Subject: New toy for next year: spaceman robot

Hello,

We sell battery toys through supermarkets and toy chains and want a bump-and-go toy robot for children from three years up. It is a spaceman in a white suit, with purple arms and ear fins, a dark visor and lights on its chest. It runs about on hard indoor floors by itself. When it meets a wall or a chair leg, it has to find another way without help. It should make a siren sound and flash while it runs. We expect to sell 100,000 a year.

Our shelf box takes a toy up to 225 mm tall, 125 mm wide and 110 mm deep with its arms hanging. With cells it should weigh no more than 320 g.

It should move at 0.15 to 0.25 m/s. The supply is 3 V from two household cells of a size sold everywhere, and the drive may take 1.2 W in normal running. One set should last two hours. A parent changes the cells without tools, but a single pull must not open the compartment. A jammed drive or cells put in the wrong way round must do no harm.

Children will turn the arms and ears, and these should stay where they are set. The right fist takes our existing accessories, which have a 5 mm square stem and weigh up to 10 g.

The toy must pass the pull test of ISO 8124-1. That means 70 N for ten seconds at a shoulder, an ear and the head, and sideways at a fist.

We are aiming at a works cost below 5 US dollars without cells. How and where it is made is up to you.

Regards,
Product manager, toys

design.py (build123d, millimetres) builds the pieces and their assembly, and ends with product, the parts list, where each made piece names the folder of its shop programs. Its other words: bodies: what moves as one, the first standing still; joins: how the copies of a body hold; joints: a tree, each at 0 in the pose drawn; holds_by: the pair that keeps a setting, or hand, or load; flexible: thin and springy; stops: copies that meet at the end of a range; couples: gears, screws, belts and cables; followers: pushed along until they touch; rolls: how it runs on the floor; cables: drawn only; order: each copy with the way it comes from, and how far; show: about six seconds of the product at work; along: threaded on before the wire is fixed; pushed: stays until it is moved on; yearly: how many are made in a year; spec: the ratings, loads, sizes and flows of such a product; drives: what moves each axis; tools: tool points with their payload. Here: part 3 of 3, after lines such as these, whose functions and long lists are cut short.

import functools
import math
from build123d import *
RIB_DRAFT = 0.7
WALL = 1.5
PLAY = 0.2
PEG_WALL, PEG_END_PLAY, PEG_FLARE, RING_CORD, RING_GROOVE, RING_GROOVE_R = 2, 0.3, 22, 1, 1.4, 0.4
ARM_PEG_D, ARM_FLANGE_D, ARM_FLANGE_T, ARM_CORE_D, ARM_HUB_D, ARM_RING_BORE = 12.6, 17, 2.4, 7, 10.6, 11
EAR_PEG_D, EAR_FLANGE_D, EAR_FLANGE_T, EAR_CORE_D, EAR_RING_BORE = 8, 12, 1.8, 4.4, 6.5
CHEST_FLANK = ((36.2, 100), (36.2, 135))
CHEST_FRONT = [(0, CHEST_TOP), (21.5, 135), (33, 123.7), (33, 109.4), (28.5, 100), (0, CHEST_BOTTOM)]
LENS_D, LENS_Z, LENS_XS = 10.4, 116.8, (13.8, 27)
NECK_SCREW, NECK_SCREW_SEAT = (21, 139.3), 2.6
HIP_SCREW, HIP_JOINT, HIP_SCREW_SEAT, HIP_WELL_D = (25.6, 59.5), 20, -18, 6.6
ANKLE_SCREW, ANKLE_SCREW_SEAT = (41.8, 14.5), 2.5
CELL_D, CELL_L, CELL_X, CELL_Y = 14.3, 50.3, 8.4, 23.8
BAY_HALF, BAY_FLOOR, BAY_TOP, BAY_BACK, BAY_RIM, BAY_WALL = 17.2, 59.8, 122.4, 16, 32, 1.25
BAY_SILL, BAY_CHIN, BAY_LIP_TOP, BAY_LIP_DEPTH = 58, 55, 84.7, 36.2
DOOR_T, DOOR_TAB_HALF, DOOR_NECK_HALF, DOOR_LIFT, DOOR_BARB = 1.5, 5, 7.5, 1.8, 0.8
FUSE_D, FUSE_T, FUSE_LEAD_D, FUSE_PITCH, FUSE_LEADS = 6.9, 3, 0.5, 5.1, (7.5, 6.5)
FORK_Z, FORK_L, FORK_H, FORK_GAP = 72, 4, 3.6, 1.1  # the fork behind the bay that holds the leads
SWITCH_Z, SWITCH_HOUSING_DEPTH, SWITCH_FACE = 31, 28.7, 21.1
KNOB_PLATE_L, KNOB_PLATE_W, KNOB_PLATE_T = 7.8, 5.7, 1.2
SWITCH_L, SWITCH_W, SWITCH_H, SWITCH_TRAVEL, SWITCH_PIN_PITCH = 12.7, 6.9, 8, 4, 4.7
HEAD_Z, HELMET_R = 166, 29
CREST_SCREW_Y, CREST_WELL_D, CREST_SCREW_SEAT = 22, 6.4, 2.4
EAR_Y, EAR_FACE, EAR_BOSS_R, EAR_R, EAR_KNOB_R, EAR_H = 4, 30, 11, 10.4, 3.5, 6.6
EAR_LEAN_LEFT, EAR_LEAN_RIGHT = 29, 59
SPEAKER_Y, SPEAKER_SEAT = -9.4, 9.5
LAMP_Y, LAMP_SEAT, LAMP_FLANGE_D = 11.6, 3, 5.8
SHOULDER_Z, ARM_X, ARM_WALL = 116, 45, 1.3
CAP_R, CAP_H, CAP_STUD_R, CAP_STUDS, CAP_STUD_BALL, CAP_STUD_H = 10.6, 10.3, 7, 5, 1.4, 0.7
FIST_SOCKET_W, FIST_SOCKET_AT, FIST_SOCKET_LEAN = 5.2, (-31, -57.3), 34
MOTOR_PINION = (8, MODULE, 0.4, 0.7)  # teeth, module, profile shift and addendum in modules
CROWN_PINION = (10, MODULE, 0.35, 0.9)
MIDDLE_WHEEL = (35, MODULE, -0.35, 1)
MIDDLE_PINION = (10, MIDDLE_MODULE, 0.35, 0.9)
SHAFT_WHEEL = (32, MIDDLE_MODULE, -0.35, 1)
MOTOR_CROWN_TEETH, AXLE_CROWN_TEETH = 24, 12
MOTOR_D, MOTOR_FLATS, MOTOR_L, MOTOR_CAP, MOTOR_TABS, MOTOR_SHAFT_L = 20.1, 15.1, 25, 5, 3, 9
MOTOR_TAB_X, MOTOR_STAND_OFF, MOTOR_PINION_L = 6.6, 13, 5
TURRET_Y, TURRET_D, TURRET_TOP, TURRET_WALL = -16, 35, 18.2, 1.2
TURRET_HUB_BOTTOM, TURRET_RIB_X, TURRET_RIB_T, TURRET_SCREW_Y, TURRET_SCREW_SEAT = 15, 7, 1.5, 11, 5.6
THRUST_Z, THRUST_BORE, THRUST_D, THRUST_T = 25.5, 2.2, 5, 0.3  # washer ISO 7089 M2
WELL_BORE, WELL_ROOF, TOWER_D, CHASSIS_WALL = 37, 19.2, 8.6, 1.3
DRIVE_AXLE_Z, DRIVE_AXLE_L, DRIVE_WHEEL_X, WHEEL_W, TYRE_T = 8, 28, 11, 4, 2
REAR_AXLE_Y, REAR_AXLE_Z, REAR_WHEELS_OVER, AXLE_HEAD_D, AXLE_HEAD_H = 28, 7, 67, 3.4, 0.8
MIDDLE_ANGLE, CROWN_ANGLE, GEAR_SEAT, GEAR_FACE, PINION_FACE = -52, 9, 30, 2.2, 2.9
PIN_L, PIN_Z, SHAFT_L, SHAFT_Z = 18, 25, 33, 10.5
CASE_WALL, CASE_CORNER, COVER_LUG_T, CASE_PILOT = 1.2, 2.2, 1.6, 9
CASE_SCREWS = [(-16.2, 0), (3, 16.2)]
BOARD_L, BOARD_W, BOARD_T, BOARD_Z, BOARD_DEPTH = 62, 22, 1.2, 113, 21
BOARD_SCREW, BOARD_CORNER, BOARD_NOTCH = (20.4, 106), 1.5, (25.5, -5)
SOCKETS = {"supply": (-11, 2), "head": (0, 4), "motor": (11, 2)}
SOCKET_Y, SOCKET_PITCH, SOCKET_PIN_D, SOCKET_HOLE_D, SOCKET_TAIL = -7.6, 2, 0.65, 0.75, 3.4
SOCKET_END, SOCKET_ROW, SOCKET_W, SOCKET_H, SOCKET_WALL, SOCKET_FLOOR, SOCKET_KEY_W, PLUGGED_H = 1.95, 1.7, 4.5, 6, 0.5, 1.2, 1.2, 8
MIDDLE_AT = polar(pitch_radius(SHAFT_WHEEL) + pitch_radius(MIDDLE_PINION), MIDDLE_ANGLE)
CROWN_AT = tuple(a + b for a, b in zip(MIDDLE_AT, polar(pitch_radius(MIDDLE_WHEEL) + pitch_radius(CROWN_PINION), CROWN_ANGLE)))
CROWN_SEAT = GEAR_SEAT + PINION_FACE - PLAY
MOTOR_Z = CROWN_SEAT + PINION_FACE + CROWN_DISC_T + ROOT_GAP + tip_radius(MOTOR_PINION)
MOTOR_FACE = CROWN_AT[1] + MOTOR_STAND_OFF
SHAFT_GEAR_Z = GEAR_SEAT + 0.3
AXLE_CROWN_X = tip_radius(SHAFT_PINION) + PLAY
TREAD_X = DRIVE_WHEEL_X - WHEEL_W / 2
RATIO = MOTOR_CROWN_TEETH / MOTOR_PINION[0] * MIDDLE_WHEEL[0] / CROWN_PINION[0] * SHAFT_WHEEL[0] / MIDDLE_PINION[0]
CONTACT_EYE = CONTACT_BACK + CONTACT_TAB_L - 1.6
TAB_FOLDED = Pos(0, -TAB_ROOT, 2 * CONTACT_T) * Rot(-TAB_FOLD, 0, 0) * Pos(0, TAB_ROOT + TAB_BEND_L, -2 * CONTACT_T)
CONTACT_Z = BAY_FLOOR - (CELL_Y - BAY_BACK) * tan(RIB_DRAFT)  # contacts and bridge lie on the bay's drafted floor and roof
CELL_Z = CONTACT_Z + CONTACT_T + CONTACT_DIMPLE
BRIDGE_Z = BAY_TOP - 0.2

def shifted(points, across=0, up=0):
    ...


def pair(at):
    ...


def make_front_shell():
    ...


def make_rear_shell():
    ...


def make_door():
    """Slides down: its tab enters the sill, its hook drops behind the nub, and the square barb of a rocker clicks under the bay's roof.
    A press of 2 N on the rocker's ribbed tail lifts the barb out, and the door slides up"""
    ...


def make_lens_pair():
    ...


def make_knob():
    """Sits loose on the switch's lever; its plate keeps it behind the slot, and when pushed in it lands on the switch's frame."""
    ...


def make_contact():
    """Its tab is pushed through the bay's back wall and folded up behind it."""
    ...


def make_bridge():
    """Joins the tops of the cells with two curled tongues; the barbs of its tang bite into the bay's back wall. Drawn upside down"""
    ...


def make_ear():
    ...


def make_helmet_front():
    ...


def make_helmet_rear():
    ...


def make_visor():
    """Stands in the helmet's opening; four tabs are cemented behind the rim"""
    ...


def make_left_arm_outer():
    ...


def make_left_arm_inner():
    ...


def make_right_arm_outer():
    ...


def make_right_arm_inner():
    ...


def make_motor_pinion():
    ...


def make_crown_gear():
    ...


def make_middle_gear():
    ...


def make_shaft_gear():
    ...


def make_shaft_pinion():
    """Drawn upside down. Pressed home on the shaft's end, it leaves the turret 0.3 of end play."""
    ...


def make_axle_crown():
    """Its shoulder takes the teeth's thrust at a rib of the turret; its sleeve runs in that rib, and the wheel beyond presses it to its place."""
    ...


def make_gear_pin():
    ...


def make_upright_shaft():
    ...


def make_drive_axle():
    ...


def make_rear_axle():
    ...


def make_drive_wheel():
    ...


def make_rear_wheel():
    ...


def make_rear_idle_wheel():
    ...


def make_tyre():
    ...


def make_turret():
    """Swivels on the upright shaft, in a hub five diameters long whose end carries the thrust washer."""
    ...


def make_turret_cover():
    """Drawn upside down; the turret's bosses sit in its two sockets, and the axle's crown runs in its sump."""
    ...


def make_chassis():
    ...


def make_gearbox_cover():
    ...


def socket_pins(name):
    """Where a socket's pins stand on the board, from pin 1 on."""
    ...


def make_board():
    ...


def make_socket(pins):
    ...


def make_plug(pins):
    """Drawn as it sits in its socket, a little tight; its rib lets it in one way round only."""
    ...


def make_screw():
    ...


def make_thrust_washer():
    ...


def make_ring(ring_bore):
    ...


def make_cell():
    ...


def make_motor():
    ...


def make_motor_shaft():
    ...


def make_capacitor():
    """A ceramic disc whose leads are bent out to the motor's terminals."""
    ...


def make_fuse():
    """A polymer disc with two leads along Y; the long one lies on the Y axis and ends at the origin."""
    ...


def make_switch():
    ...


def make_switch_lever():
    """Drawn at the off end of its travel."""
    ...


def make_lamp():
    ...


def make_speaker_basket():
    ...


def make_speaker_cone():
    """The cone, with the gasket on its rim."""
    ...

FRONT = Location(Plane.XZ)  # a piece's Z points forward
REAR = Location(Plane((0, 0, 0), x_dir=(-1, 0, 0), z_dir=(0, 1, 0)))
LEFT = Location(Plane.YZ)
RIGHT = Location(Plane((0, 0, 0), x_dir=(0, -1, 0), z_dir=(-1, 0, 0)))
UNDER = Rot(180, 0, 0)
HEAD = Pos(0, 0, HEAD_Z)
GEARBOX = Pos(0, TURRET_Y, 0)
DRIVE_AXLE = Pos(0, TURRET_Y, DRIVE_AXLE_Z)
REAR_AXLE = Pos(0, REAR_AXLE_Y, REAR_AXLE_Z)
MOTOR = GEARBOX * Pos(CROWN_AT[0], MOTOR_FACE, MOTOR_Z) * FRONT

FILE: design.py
SWITCH = Pos(0, SWITCH_FACE - SWITCH_H, SWITCH_Z) * REAR * Rot(0, 0, 180)
SPEAKER = HEAD * Pos(0, SPEAKER_SEAT, SPEAKER_Y) * REAR
TREAD = Pos(0, 0, TREAD_X)
REAR_TREAD = Pos(0, 0, REAR_WHEELS_OVER / 2 - WHEEL_W)
CONTACTS = [Pos(x, CELL_Y, CONTACT_Z) * Rot(-RIB_DRAFT, 0, 0) for x in (CELL_X, -CELL_X)]
MINUS_TAB, PLUS_TAB = [place * TAB_FOLDED * Pos(0, -CONTACT_EYE, 0) for place in CONTACTS]  # under each eye
SOCKET_AT = {name: Pos(x, BOARD_T - BOARD_DEPTH, BOARD_Z + SOCKET_Y) * REAR for name, (x, _) in SOCKETS.items()}
FUSE = PLUS_TAB * Pos(-1.2, 1, 0.01 - FUSE_LEAD_D / 2)
TAB_Y = MOTOR_FACE + TURRET_Y + MOTOR_L + MOTOR_TABS  # the ends of the motor's terminals

if __name__ == "__main__":
    ear, lenses, contact, cell, screw = make_ear(), make_lens_pair(), make_contact(), make_cell(), make_screw()
    pin, drive_wheel, tyre, socket, plug = make_gear_pin(), make_drive_wheel(), make_tyre(), make_socket(2), make_plug(2)
    shoulder_ring, ear_ring = make_ring(ARM_RING_BORE), make_ring(EAR_RING_BORE)
    assembly = Compound(children=[
        FRONT * make_front_shell(),  # Front shell-1
        REAR * make_rear_shell(),  # Rear shell-1
        Pos(0, BAY_RIM, BAY_SILL) * REAR * make_door(),  # Battery door-1
        *[Pos(s * sum(LENS_XS) / 2, WALL - CHEST_FRONT[2][0], LENS_Z) * FRONT * lenses for s in (1, -1)],  # Lens pair
        HEAD * FRONT * make_helmet_front(),  # Helmet front-1
        HEAD * REAR * make_helmet_rear(),  # Helmet rear-1
        HEAD * FRONT * make_visor(),  # Visor-1
        HEAD * Pos(EAR_FACE, 0, EAR_Y) * Rot(EAR_LEAN_LEFT, 0, 0) * LEFT * ear,  # Ear-1
        HEAD * Pos(-EAR_FACE, 0, EAR_Y) * Rot(EAR_LEAN_RIGHT, 0, 0) * RIGHT * ear,  # Ear-2
        Pos(ARM_X, 0, SHOULDER_Z) * LEFT * make_left_arm_outer(),  # Left arm outer-1
        Pos(ARM_X, 0, SHOULDER_Z) * RIGHT * make_left_arm_inner(),  # Left arm inner-1
        Pos(-ARM_X, 0, SHOULDER_Z) * RIGHT * make_right_arm_outer(),  # Right arm outer-1
        Pos(-ARM_X, 0, SHOULDER_Z) * LEFT * make_right_arm_inner(),  # Right arm inner-1
        *[Pos(s * (CHEST_FLANK[0][0] - PEG_WALL / 2), 0, SHOULDER_Z) * LEFT * shoulder_ring for s in (1, -1)],  # Shoulder ring
        *[HEAD * Pos(s * (EAR_FACE - PEG_WALL / 2), 0, EAR_Y) * LEFT * ear_ring for s in (1, -1)],  # Friction ring
        GEARBOX * make_chassis(),  # Chassis-1
        GEARBOX * Pos(0, 0, MOTOR_Z) * make_gearbox_cover(),  # Gearbox cover-1
        MOTOR * make_motor(),  # Motor-1
        MOTOR * make_motor_shaft(),  # Motor shaft-1
        MOTOR * Pos(0, 0, MOTOR_SHAFT_L - MOTOR_PINION_L) * Rot(0, 0, 180 / MOTOR_PINION[0]) * make_motor_pinion(),  # Motor pinion-1
        MOTOR * Pos(0, 0, -MOTOR_L - MOTOR_TABS - 0.24) * make_capacitor(),  # Capacitor-1
        *[GEARBOX * Pos(*at, PIN_Z) * pin for at in (MIDDLE_AT, CROWN_AT)],  # Gear pin
        GEARBOX * Pos(*CROWN_AT, CROWN_SEAT) * make_crown_gear(),  # Crown gear-1
        GEARBOX * Pos(*MIDDLE_AT, GEAR_SEAT) * make_middle_gear(),  # Middle gear-1
        GEARBOX * Pos(0, 0, SHAFT_GEAR_Z) * make_shaft_gear(),  # Shaft gear-1
        GEARBOX * Pos(0, 0, SHAFT_Z) * make_upright_shaft(),  # Upright shaft-1
        GEARBOX * Pos(0, 0, SHAFT_Z) * UNDER * make_shaft_pinion(),  # Shaft pinion-1
        GEARBOX * Pos(0, 0, THRUST_Z) * make_thrust_washer(),  # Thrust washer-1
        DRIVE_AXLE * make_turret(),  # Turret-1
        DRIVE_AXLE * UNDER * make_turret_cover(),  # Turret cover-1
        DRIVE_AXLE * LEFT * Pos(0, 0, -DRIVE_AXLE_L / 2) * make_drive_axle(),  # Drive axle-1
        DRIVE_AXLE * RIGHT * Pos(0, 0, -AXLE_CROWN_X) * make_axle_crown(),  # Axle crown-1
        *[DRIVE_AXLE * side * TREAD * drive_wheel for side in (RIGHT, LEFT)],  # Drive wheel
        *[DRIVE_AXLE * side * TREAD * tyre for side in (RIGHT, LEFT)],  # Tyre
        REAR_AXLE * LEFT * Pos(0, 0, -REAR_WHEELS_OVER / 2) * make_rear_axle(),  # Rear axle-1
        REAR_AXLE * RIGHT * REAR_TREAD * make_rear_wheel(),  # Rear wheel-1
        REAR_AXLE * LEFT * REAR_TREAD * make_rear_idle_wheel(),  # Rear idle wheel-1
        SWITCH * make_switch(),  # Switch-1
        SWITCH * make_switch_lever(),  # Switch lever-1
        Pos(-SWITCH_TRAVEL / 2, SWITCH_HOUSING_DEPTH - WALL - PLAY - KNOB_PLATE_T, SWITCH_Z) * REAR * make_knob(),  # Switch knob-1
        *[place * contact for place in CONTACTS],  # Contact plate
        FUSE * make_fuse(),  # Fuse-1
        Pos(0, BAY_BACK, BRIDGE_Z) * Rot(RIB_DRAFT, 180, 0) * make_bridge(),  # Bridge contact-1
        Pos(CELL_X, CELL_Y, CELL_Z) * cell,  # Cell-1
        Pos(-CELL_X, CELL_Y, CELL_Z + CELL_L) * UNDER * cell,  # Cell-2
        Pos(0, BOARD_T - BOARD_DEPTH, BOARD_Z) * FRONT * make_board(),  # Sound board-1
        *[SOCKET_AT[name] * socket for name in ("supply", "motor")],  # Socket
        *[SOCKET_AT[name] * plug for name in ("supply", "motor")],  # Plug
        SOCKET_AT["head"] * make_socket(4),  # Head socket-1
        SOCKET_AT["head"] * make_plug(4),  # Head plug-1
        SPEAKER * make_speaker_basket(),  # Loudspeaker-1
        SPEAKER * make_speaker_cone(),  # Loudspeaker cone-1
        HEAD * Pos(0, LAMP_SEAT, LAMP_Y) * FRONT * make_lamp(),  # Visor lamp-1
        *[Pos(x, NECK_SCREW_SEAT, z) * REAR * screw for x, z in pair(NECK_SCREW)],  # Screw
        *[Pos(x, HIP_SCREW_SEAT, z) * REAR * screw for x, z in pair(HIP_SCREW)],  # Screw
        *[Pos(x, ANKLE_SCREW_SEAT, z) * REAR * screw for x, z in pair(ANKLE_SCREW)],  # Screw
        *[HEAD * Pos(0, CREST_SCREW_SEAT, CREST_SCREW_Y) * REAR * screw],  # Screw
        *[Pos(x, BOARD_T - BOARD_DEPTH, z) * REAR * screw for x, z in pair(BOARD_SCREW)],  # Screw
        *[GEARBOX * Pos(*at, MOTOR_Z + COVER_LUG_T) * screw for at in CASE_SCREWS],  # Screw
        *[GEARBOX * Pos(0, y, TURRET_SCREW_SEAT) * UNDER * screw for y in (TURRET_SCREW_Y, -TURRET_SCREW_Y)],  # Screw
    ])

WHITE, PURPLE, BLACK, NATURAL = "#efe9dc plastic", "#5a4a82 plastic", "black plastic", "#e6dfc0 plastic"
MOTOR_NAME = "small brushed DC motor 130, 3 V, 12000 rpm, knurled shaft"
SWITCH_NAME = "slide switch SPDT, 12.7 x 6.9, 4 mm travel, lever 4"
SPEAKER_NAME = "small loudspeaker 28 x 5, 32 ohm, 0.25 W"
MOTOR_RATED, MOTOR_STALL, MOTOR_RPM, TRAIN_EFFICIENCY = 0.0007, 0.0035, 9400, 0.62
X, Y, Z, BACK_X, BACK_Y, BACK_Z = [1, 0, 0], [0, 1, 0], [0, 0, 1], [-1, 0, 0], [0, -1, 0], [0, 0, -1]


def made(name, material, finish, **more):
    return {name: {"folder": name.lower().replace(" ", "_"), "material": material, "finish": finish, **more}}


def hinge(name, at, axis, on="frame", **more):
    return {"name": name, "type": "hinge", "on": on, "moves": name, "at": list(at), "axis": axis, **more}


def put(copies, way=None, travel=0):
    return {"put": copies.split(", "), **({"from": way, "travel": travel} if way else {})}


def stretched_on(copy):
    return {"put": [copy], "in_place": "opened"}


def lead(colour, *points):
    """A stranded wire of 28 AWG through these points."""
    ways = [(Vector(b) - Vector(a)).normalized() for a, b in zip([points[0], *points[:-1]], [*points[1:], points[-1]])]
    return {"d": 1, "finish": f"{colour} plastic", "through": [["frame", list(point), list(way)] for point, way in zip(points, ways)]}


FUSE_OUT = tuple((FUSE * Pos(-FUSE_PITCH, FUSE_LEADS[1] - FUSE_LEADS[0] - 0.5, -0.6)).position)
MINUS = tuple((MINUS_TAB * Pos(0, -1, -0.4)).position)
FIST_AT = -ARM_X, FIST_SOCKET_AT[0], SHOULDER_Z + FIST_SOCKET_AT[1]
SWITCH_COMMON, SWITCH_ON = [(x, SWITCH_FACE - SWITCH_H - 3.2, SWITCH_Z) for x in (0, SWITCH_PIN_PITCH)]
MOTOR_PLUS, MOTOR_MINUS = [(CROWN_AT[0] + x, TAB_Y - 0.3, MOTOR_Z + 1) for x in (-MOTOR_TAB_X, MOTOR_TAB_X)]


def out_of_plug(name, k):
    """The way of the lead that leaves a plug at its k-th pin."""
    x, y = socket_pins(name)[k]
    return [(x, BOARD_T - BOARD_DEPTH + PLUGGED_H + out, BOARD_Z + y) for out in (0, 3)]


def supply_lead(k):
    """From the k-th pin of the supply plug, in a loose loop behind the belly, and down through the fork."""
    loop = shifted([(-14, -3, 98), (-22, -5, 87), (-20, -12, 73), (-8, -17, 64), (6, -15, 66), (10, -7, 78), (6, 1, 91), (1, 8, 89)], -2 * k, 1.5 * k)
    fork = [(0, BAY_BACK - BAY_WALL - 0.8 - 1.2 * k, FORK_Z + reach) for reach in (FORK_L + 1, FORK_L / 2, -FORK_L / 2, -FORK_L - 1)]
    return [*out_of_plug("supply", k), *loop, *fork]


def up_the_neck(k):
    start, out = out_of_plug("head", k)
    return [start, out, (out[0], -4, out[2] + 5), (out[0], -4, 127), (out[0], -2.5, 136)]


product = {
    "name": "Bump-and-go toy robot",
    "yearly": 100000,
    "pieces": {
        **made("Front shell", "ABS", WHITE),
        **made("Rear shell", "ABS", WHITE),
        **made("Battery door", "ABS", WHITE),
        **made("Lens pair", "PS", "#9c6a14 translucent plastic"),
        **made("Helmet front", "ABS", WHITE),
        **made("Helmet rear", "ABS", WHITE),
        **made("Visor", "PS", "#3a3234 translucent plastic"),
        **made("Ear", "ABS", PURPLE),
        **made("Left arm outer", "ABS", PURPLE),
        **made("Left arm inner", "ABS", PURPLE),
        **made("Right arm outer", "ABS", PURPLE),
        **made("Right arm inner", "ABS", PURPLE),
        **made("Chassis", "ABS", WHITE),
        **made("Gearbox cover", "ABS", WHITE),
        **made("Motor pinion", "PA6", NATURAL),
        **made("Crown gear", "acetal (POM)", NATURAL),
        **made("Middle gear", "PA6", NATURAL),
        **made("Shaft gear", "acetal (POM)", NATURAL),
        **made("Shaft pinion", "acetal (POM)", NATURAL),
        **made("Axle crown", "PA6", NATURAL),
        **made("Gear pin", "cold-heading steel C10C", "nickel"),
        **made("Upright shaft", "cold-heading steel C10C", "nickel"),
        **made("Drive axle", "cold-heading steel C10C", "nickel"),
        **made("Rear axle", "cold-heading steel C10C", "nickel"),
        **made("Turret", "ABS", BLACK),
        **made("Turret cover", "ABS", BLACK),
        **made("Drive wheel", "acetal (POM)", NATURAL),
        **made("Tyre", "rubber NR", "black rubber"),
        **made("Rear wheel", "acetal (POM)", BLACK),
        **made("Rear idle wheel", "acetal (POM)", BLACK),
        **made("Switch knob", "ABS", "#b01418 plastic"),
        **made("Contact plate", "steel DC01", "nickel", set=True),
        **made("Bridge contact", "spring steel", "nickel", flexible=True),
        **made("Sound board", "FR4", "green"),
        "Motor": {"bought": MOTOR_NAME, "material": "steel", "finish": "zinc steel", "grams": 16.6},
        "Motor shaft": {"bought": MOTOR_NAME, "material": "steel", "finish": "steel", "grams": 0.27},
        "Capacitor": {"bought": "ceramic disc capacitor 100 nF 50 V", "material": "ceramic", "finish": "#c87a2a plastic", "grams": 0.15},
        "Thrust washer": {"bought": "ISO7089 M2"},
        "Switch": {"bought": SWITCH_NAME, "material": "zinc steel", "finish": "zinc steel", "grams": 1.54},
        "Switch lever": {"bought": SWITCH_NAME, "material": "pom", "finish": BLACK, "grams": 0.3},
        "Shoulder ring": {"bought": "ORING 11x1"},
        "Friction ring": {"bought": "ORING 6.5x1"},
        "Cell": {"bought": "CELL AA", "grams": 23},
        "Fuse": {"bought": "resettable PTC fuse, radial, holds 0.75 A, trips at 1.3 A", "material": "epoxy", "finish": "#d8b028 plastic", "grams": 0.25},
        "Socket": {"bought": "JST PH socket B2B-PH-K, 2 pins, 2 A", "material": "nylon", "finish": NATURAL, "grams": 0.12},
        "Plug": {"bought": "JST PH plug PHR-2 with crimp contacts, 2 A", "material": "nylon", "finish": NATURAL, "grams": 0.12},

        "Head socket": {"bought": "JST PH socket B4B-PH-K, 4 pins, 2 A", "material": "nylon", "finish": NATURAL, "grams": 0.22},
        "Head plug": {"bought": "JST PH plug PHR-4 with crimp contacts, 2 A", "material": "nylon", "finish": NATURAL, "grams": 0.22},
        "Loudspeaker": {"bought": SPEAKER_NAME, "material": "zinc steel", "finish": "zinc steel", "grams": 5.2},
        "Loudspeaker cone": {"bought": SPEAKER_NAME, "material": "polyester film", "finish": "black", "grams": 0.24, "flexible": True},
        "Visor lamp": {"bought": "LED 5", "finish": "red clear plastic"},
        "Screw": {"bought": "TAPPING 2.6x8"},
    },
    "bodies": {
        "frame": ["Front shell-1"],
        "left shoulder": ["Left arm outer-1", "Left arm inner-1", "Shoulder ring-1"],
        "right shoulder": ["Right arm outer-1", "Right arm inner-1", "Shoulder ring-2"],
        "left ear": ["Ear-1", "Friction ring-1"],
        "right ear": ["Ear-2", "Friction ring-2"],
        "switch": ["Switch lever-1", "Switch knob-1"],
        "motor": ["Motor shaft-1", "Motor pinion-1"],
        "crown gear": ["Crown gear-1"],
        "middle gear": ["Middle gear-1"],
        "upright shaft": ["Upright shaft-1", "Shaft gear-1", "Shaft pinion-1"],
        "turret": ["Turret-1", "Turret cover-1", "Thrust washer-1", "Screw-12", "Screw-13"],  # the washer lies loose, and slips on either face
        "drive axle": ["Drive axle-1", "Axle crown-1", "Drive wheel-1", "Drive wheel-2", "Tyre-1", "Tyre-2"],
        "rear axle": ["Rear axle-1", "Rear wheel-1"],
        "rear idle wheel": ["Rear idle wheel-1"],
    },
    "joins": [
        ["Lens pair-1", "Front shell-1", "glue"], ["Lens pair-2", "Front shell-1", "glue"], ["Visor-1", "Helmet front-1", "glue"],
        ["Loudspeaker cone-1", "Helmet rear-1", "glue"], ["Visor lamp-1", "Helmet rear-1", "glue"], ["Switch-1", "Rear shell-1", "press"],
        ["Left arm outer-1", "Left arm inner-1", "glue"], ["Right arm outer-1", "Right arm inner-1", "glue"],
        ["Battery door-1", "Rear shell-1", "snap"],
        ["Contact plate-1", "Rear shell-1", "stake"], ["Contact plate-2", "Rear shell-1", "stake"],
        ["Bridge contact-1", "Rear shell-1", "press"],
        ["Fuse-1", "Contact plate-2", "solder"], ["Capacitor-1", "Motor-1", "solder"],
        ["Socket-1", "Sound board-1", "solder"], ["Socket-2", "Sound board-1", "solder"], ["Head socket-1", "Sound board-1", "solder"],
        ["Plug-1", "Socket-1", "press"], ["Plug-2", "Socket-2", "press"], ["Head plug-1", "Head socket-1", "press"],
        ["Motor pinion-1", "Motor shaft-1", "press"], ["Gear pin-1", "Chassis-1", "press"], ["Gear pin-2", "Chassis-1", "press"],
        ["Shaft gear-1", "Upright shaft-1", "press"], ["Shaft pinion-1", "Upright shaft-1", "press"],
        ["Axle crown-1", "Drive axle-1", "press"], ["Drive wheel-1", "Drive axle-1", "press"], ["Drive wheel-2", "Drive axle-1", "press"],
        ["Rear wheel-1", "Rear axle-1", "press"],
        ["Tyre-1", "Drive wheel-1", "press"], ["Tyre-2", "Drive wheel-2", "press"],  # the tyres are stretched on by a twentieth
    ],
    "joints": [
        hinge("left shoulder", (ARM_X, 0, SHOULDER_Z), X, holds_by=["Shoulder ring-1", "Front shell-1"]),
        hinge("right shoulder", (-ARM_X, 0, SHOULDER_Z), X, holds_by=["Shoulder ring-2", "Front shell-1"]),
        hinge("left ear", (EAR_FACE, 0, HEAD_Z + EAR_Y), X, holds_by=["Friction ring-1", "Helmet front-1"]),
        hinge("right ear", (-EAR_FACE, 0, HEAD_Z + EAR_Y), X, holds_by=["Friction ring-2", "Helmet front-1"]),
        {"name": "switch", "type": "slide", "on": "frame", "moves": "switch", "at": [0, SWITCH_FACE, SWITCH_Z], "axis": X, "range": [0, SWITCH_TRAVEL], "holds_by": ["Switch lever-1", "Switch-1"]},
        hinge("motor", MOTOR.position, Y),
        hinge("crown gear", (GEARBOX * Pos(*CROWN_AT, CROWN_SEAT)).position, Z),
        hinge("middle gear", (GEARBOX * Pos(*MIDDLE_AT, GEAR_SEAT)).position, Z),
        hinge("upright shaft", (0, TURRET_Y, GEAR_SEAT), Z),
        hinge("turret", (0, TURRET_Y, WELL_ROOF), Z),
        hinge("drive axle", DRIVE_AXLE.position, X, on="turret"),
        hinge("rear axle", REAR_AXLE.position, X),
        hinge("rear idle wheel", (REAR_AXLE * LEFT * REAR_TREAD).position, X),
    ],
    "stops": [{"joint": "switch", "at": at, "between": ["Switch lever-1", "Switch-1"]} for at in (0, SWITCH_TRAVEL)],
    "couples": [
        {"follows": "middle gear", "drive": "upright shaft", "ratio": -SHAFT_WHEEL[0] / MIDDLE_PINION[0], "between": ["Middle gear-1", "Shaft gear-1"]},
        {"follows": "crown gear", "drive": "middle gear", "ratio": -MIDDLE_WHEEL[0] / CROWN_PINION[0], "between": ["Crown gear-1", "Middle gear-1"]},
        {"follows": "motor", "drive": "crown gear", "ratio": MOTOR_CROWN_TEETH / MOTOR_PINION[0], "between": ["Motor pinion-1", "Crown gear-1"]},
    ],
    # The turret is a differential: axle = (turret - shaft) / 1.2. Both wheels are fast on the axle, so their grip holds the turret on its course,
    # and the body trails in behind it. When the toy is stopped, one tyre rolls and the other skids: the turret swivels with the shaft, at 0.38 of its speed.
    "followers": [{"joint": "drive axle", "between": ["Axle crown-1", "Shaft pinion-1"], "pushed": True}],
    "rolls": {"along": BACK_Y, "wheels": [["drive axle", "Tyre-1"], ["drive axle", "Tyre-2"], ["rear axle", "Rear wheel-1"], ["rear idle wheel", "Rear idle wheel-1"]], "driven_by": "drive axle"},
    # 33.6 : 1 to the upright shaft, which runs at 280 rpm, and 40.3 : 1 to the wheels, which make 0.2 m/s.
    # Teeth, moulded bearings, the turret's hub and its washer take silicone grease; nothing depends on their drag.
    # The tyres, which grip with 0.8 N each, set the push: the turret swivels at 1 N, where rolling asks 0.05 N.
    "drives": [{"joint": "upright shaft", "by": ["Motor-1", "Motor shaft-1"], "rated": MOTOR_RATED * RATIO * TRAIN_EFFICIENCY, "peak": MOTOR_STALL * RATIO * TRAIN_EFFICIENCY, "speed": 6 * MOTOR_RPM / RATIO}],
    "tools": [{"on": "Right arm outer-1", "at": list(FIST_AT), "payload_kg": 0.01}],
    # One rail: 3 V from two AA cells in series, through the resettable fuse and the slide switch (3 A), which is the only stop, to the board.
    # It carries 0.5 A running, and keeps 2 V with cells run down to 1.2 V. A blocked motor draws 1.4 A until the fuse trips, and so gives two thirds of its peak torque.
    # Motor: 0.4 A, with 100 nF across it, from a socket in parallel with the supply's, so that the two plugs may change places.
    # Sound and lamps: 0.1 A, behind a FET that blocks reversed cells. The board carries the four chest lamps; its third plug feeds loudspeaker and visor lamp through the neck.
    # Rear shell, chassis and head are each wired and tried on their own. The joint at the fuse is sleeved.
    # The two supply leads are glued into the rear shell's fork, and run about 130 from there to their plug: the shells can lie side by side.
    "cables": [
        lead("red", FUSE_OUT, (-14.7, 13, 58), (-11, 9, 50), (-3, 5, 42), (-0.5, 6, 35), SWITCH_COMMON),
        lead("red", *supply_lead(0), (1.5, 11, 54), (4.5, 6.5, 42), (4.7, 6.5, 34), SWITCH_ON),
        lead("black", *supply_lead(1), (1.5, 11, 61), (6, 9.5, 59), MINUS),
        *[lead(colour, *out_of_plug("motor", k), (x, 3 * k - 5, 98), (x, 0, 78), (x, 6, 58), (tab[0], 15, 51.5), (tab[0], 19.3, 47), tab)
          for k, (colour, x, tab) in enumerate((("red", 13, MOTOR_PLUS), ("black", 16, MOTOR_MINUS)))],
        *[lead("yellow", *up_the_neck(k), (x / 2, 1.5, 145), (x, SPEAKER_SEAT - 3.9, HEAD_Z + SPEAKER_Y - 8.9)) for k, x in ((1, 1.4), (2, -1.4))],
        *[lead(colour, *up_the_neck(k), (s * 8, -2, 155), (s * 8, 5, 172), (s * 5.5, 8, HEAD_Z + LAMP_Y), (s * 1.25, LAMP_SEAT + 4, HEAD_Z + LAMP_Y))
          for k, colour, s in ((0, "red", 1), (3, "blue", -1))],
    ],
    "order": [
        {"group": "motor", "steps": [put("Motor-1, Motor shaft-1"), put("Motor pinion-1", BACK_Y, 8), put("Capacitor-1", Y, 8)]},
        {"group": "axle", "steps": [put("Drive axle-1"), put("Axle crown-1", X, 18), put("Drive wheel-1", BACK_X, 10), put("Drive wheel-2", X, 10), put("Tyre-1", BACK_X, 10), put("Tyre-2", X, 10)]},
        {"group": "rear axle", "steps": [put("Rear axle-1"), put("Rear idle wheel-1", BACK_X, 70)]},
        {"group": "shaft", "steps": [put("Upright shaft-1"), put("Shaft gear-1", Z, 18)]},
        {"group": "turret", "steps": [put("Turret-1"), put("Thrust washer-1", Z, 5)]},
        {"group": "chassis", "steps": [  # the shaft pinion is pressed on while an anvil can still reach the shaft's upper end
            put("Chassis-1"), put("Gear pin-1, Gear pin-2", Z, 22), put("@turret", BACK_Z, 30), put("@shaft", Z, 35), put("Shaft pinion-1", BACK_Z, 15),
            put("@axle", BACK_Z, 18), put("Turret cover-1", BACK_Z, 12), put("Screw-12, Screw-13", BACK_Z, 15), put("Middle gear-1", Z, 18), put("Crown gear-1", Z, 15), put("@motor", Z, 18),
            put("Gearbox cover-1", Z, 15), put("Screw-10, Screw-11", Z, 18), put("@rear axle", X, 75), put("Rear wheel-1", BACK_X, 12)]},
        {"group": "nape", "steps": [put("Helmet rear-1"), put("Loudspeaker-1, Loudspeaker cone-1", BACK_Y, 15), put("Visor lamp-1", BACK_Y, 12)]},
        {"group": "left ear", "steps": [put("Ear-1"), stretched_on("Friction ring-1")]},
        {"group": "right ear", "steps": [put("Ear-2"), stretched_on("Friction ring-2")]},
        {"group": "head", "steps": [put("Helmet front-1"), put("Visor-1", Y, 35), put("@left ear", Y, 25), put("@right ear", Y, 25), put("@nape", Y, 15), put("Screw-7", Y, 30)]},
        {"group": "left arm", "steps": [put("Left arm inner-1"), put("Left arm outer-1", X, 8), stretched_on("Shoulder ring-1")]},
        {"group": "right arm", "steps": [put("Right arm inner-1"), put("Right arm outer-1", BACK_X, 8), stretched_on("Shoulder ring-2")]},
        {"group": "switch", "steps": [put("Switch-1, Switch lever-1"), put("Switch knob-1", Y, 8)]},
        {"group": "back", "steps": [put("Rear shell-1"), put("@switch", BACK_Y, 40), put("Contact plate-1, Contact plate-2", Y, 30), put("Bridge contact-1", Y, 25), put("Fuse-1", BACK_Y, 20)]},
        {"group": "board", "steps": [put("Sound board-1"), put("Socket-1, Socket-2, Head socket-1", Y, 8)]},
        put("Front shell-1"), put("Lens pair-1, Lens pair-2", Y, 40), put("@board", Y, 25), put("Screw-8, Screw-9", Y, 30),
        put("@chassis", Y, 60), put("@head", Y, 40), put("Plug-1, Plug-2, Head plug-1", Y, 25), put("@left arm", Y, 40), put("@right arm", Y, 40), put("@back", Y, 60),
        put("Screw-1, Screw-2, Screw-3, Screw-4, Screw-5, Screw-6", Y, 60), put("Cell-1, Cell-2", Y, 22),
        {"put": ["Battery door-1"], "path": [[0, 0, DOOR_LIFT], [0, 12, 0]]},
    ],
    "show": [
        {"move": {"switch": SWITCH_TRAVEL}, "seconds": 0.4},
        {"light": True, "seconds": 0.2},
        {"move": {"upright shaft": -1080}, "seconds": 1.5, "steady": True},
        {"move": {"upright shaft": -1440, "turret": -360}, "seconds": 1, "steady": True},
        {"move": {"upright shaft": -2160}, "seconds": 1, "steady": True},
        {"move": {"left shoulder": -120, "right shoulder": -60, "left ear": -EAR_LEAN_LEFT, "right ear": -EAR_LEAN_RIGHT}, "seconds": 1},
        {"move": {"left shoulder": -40, "right shoulder": -180}, "seconds": 1},
    ],
    "spec": {"size": [111, 98, 200], "grams": 285, "volts": 3, "watts": 1.2, "loads": [
        {"on": "Left arm outer-1", "newtons": 70, "way": X, "at": [ARM_X + CAP_H, 0, SHOULDER_Z]},
        {"on": "Ear-1", "newtons": 70, "way": X, "at": [EAR_FACE + 2, 0, HEAD_Z + EAR_Y]},
        {"on": "Helmet rear-1", "newtons": 70, "way": Z, "at": [0, 2, HEAD_Z + HELMET_R]},
        {"on": "Right arm outer-1", "newtons": 70, "way": BACK_X, "at": list(FIST_AT)},
    ]},
}
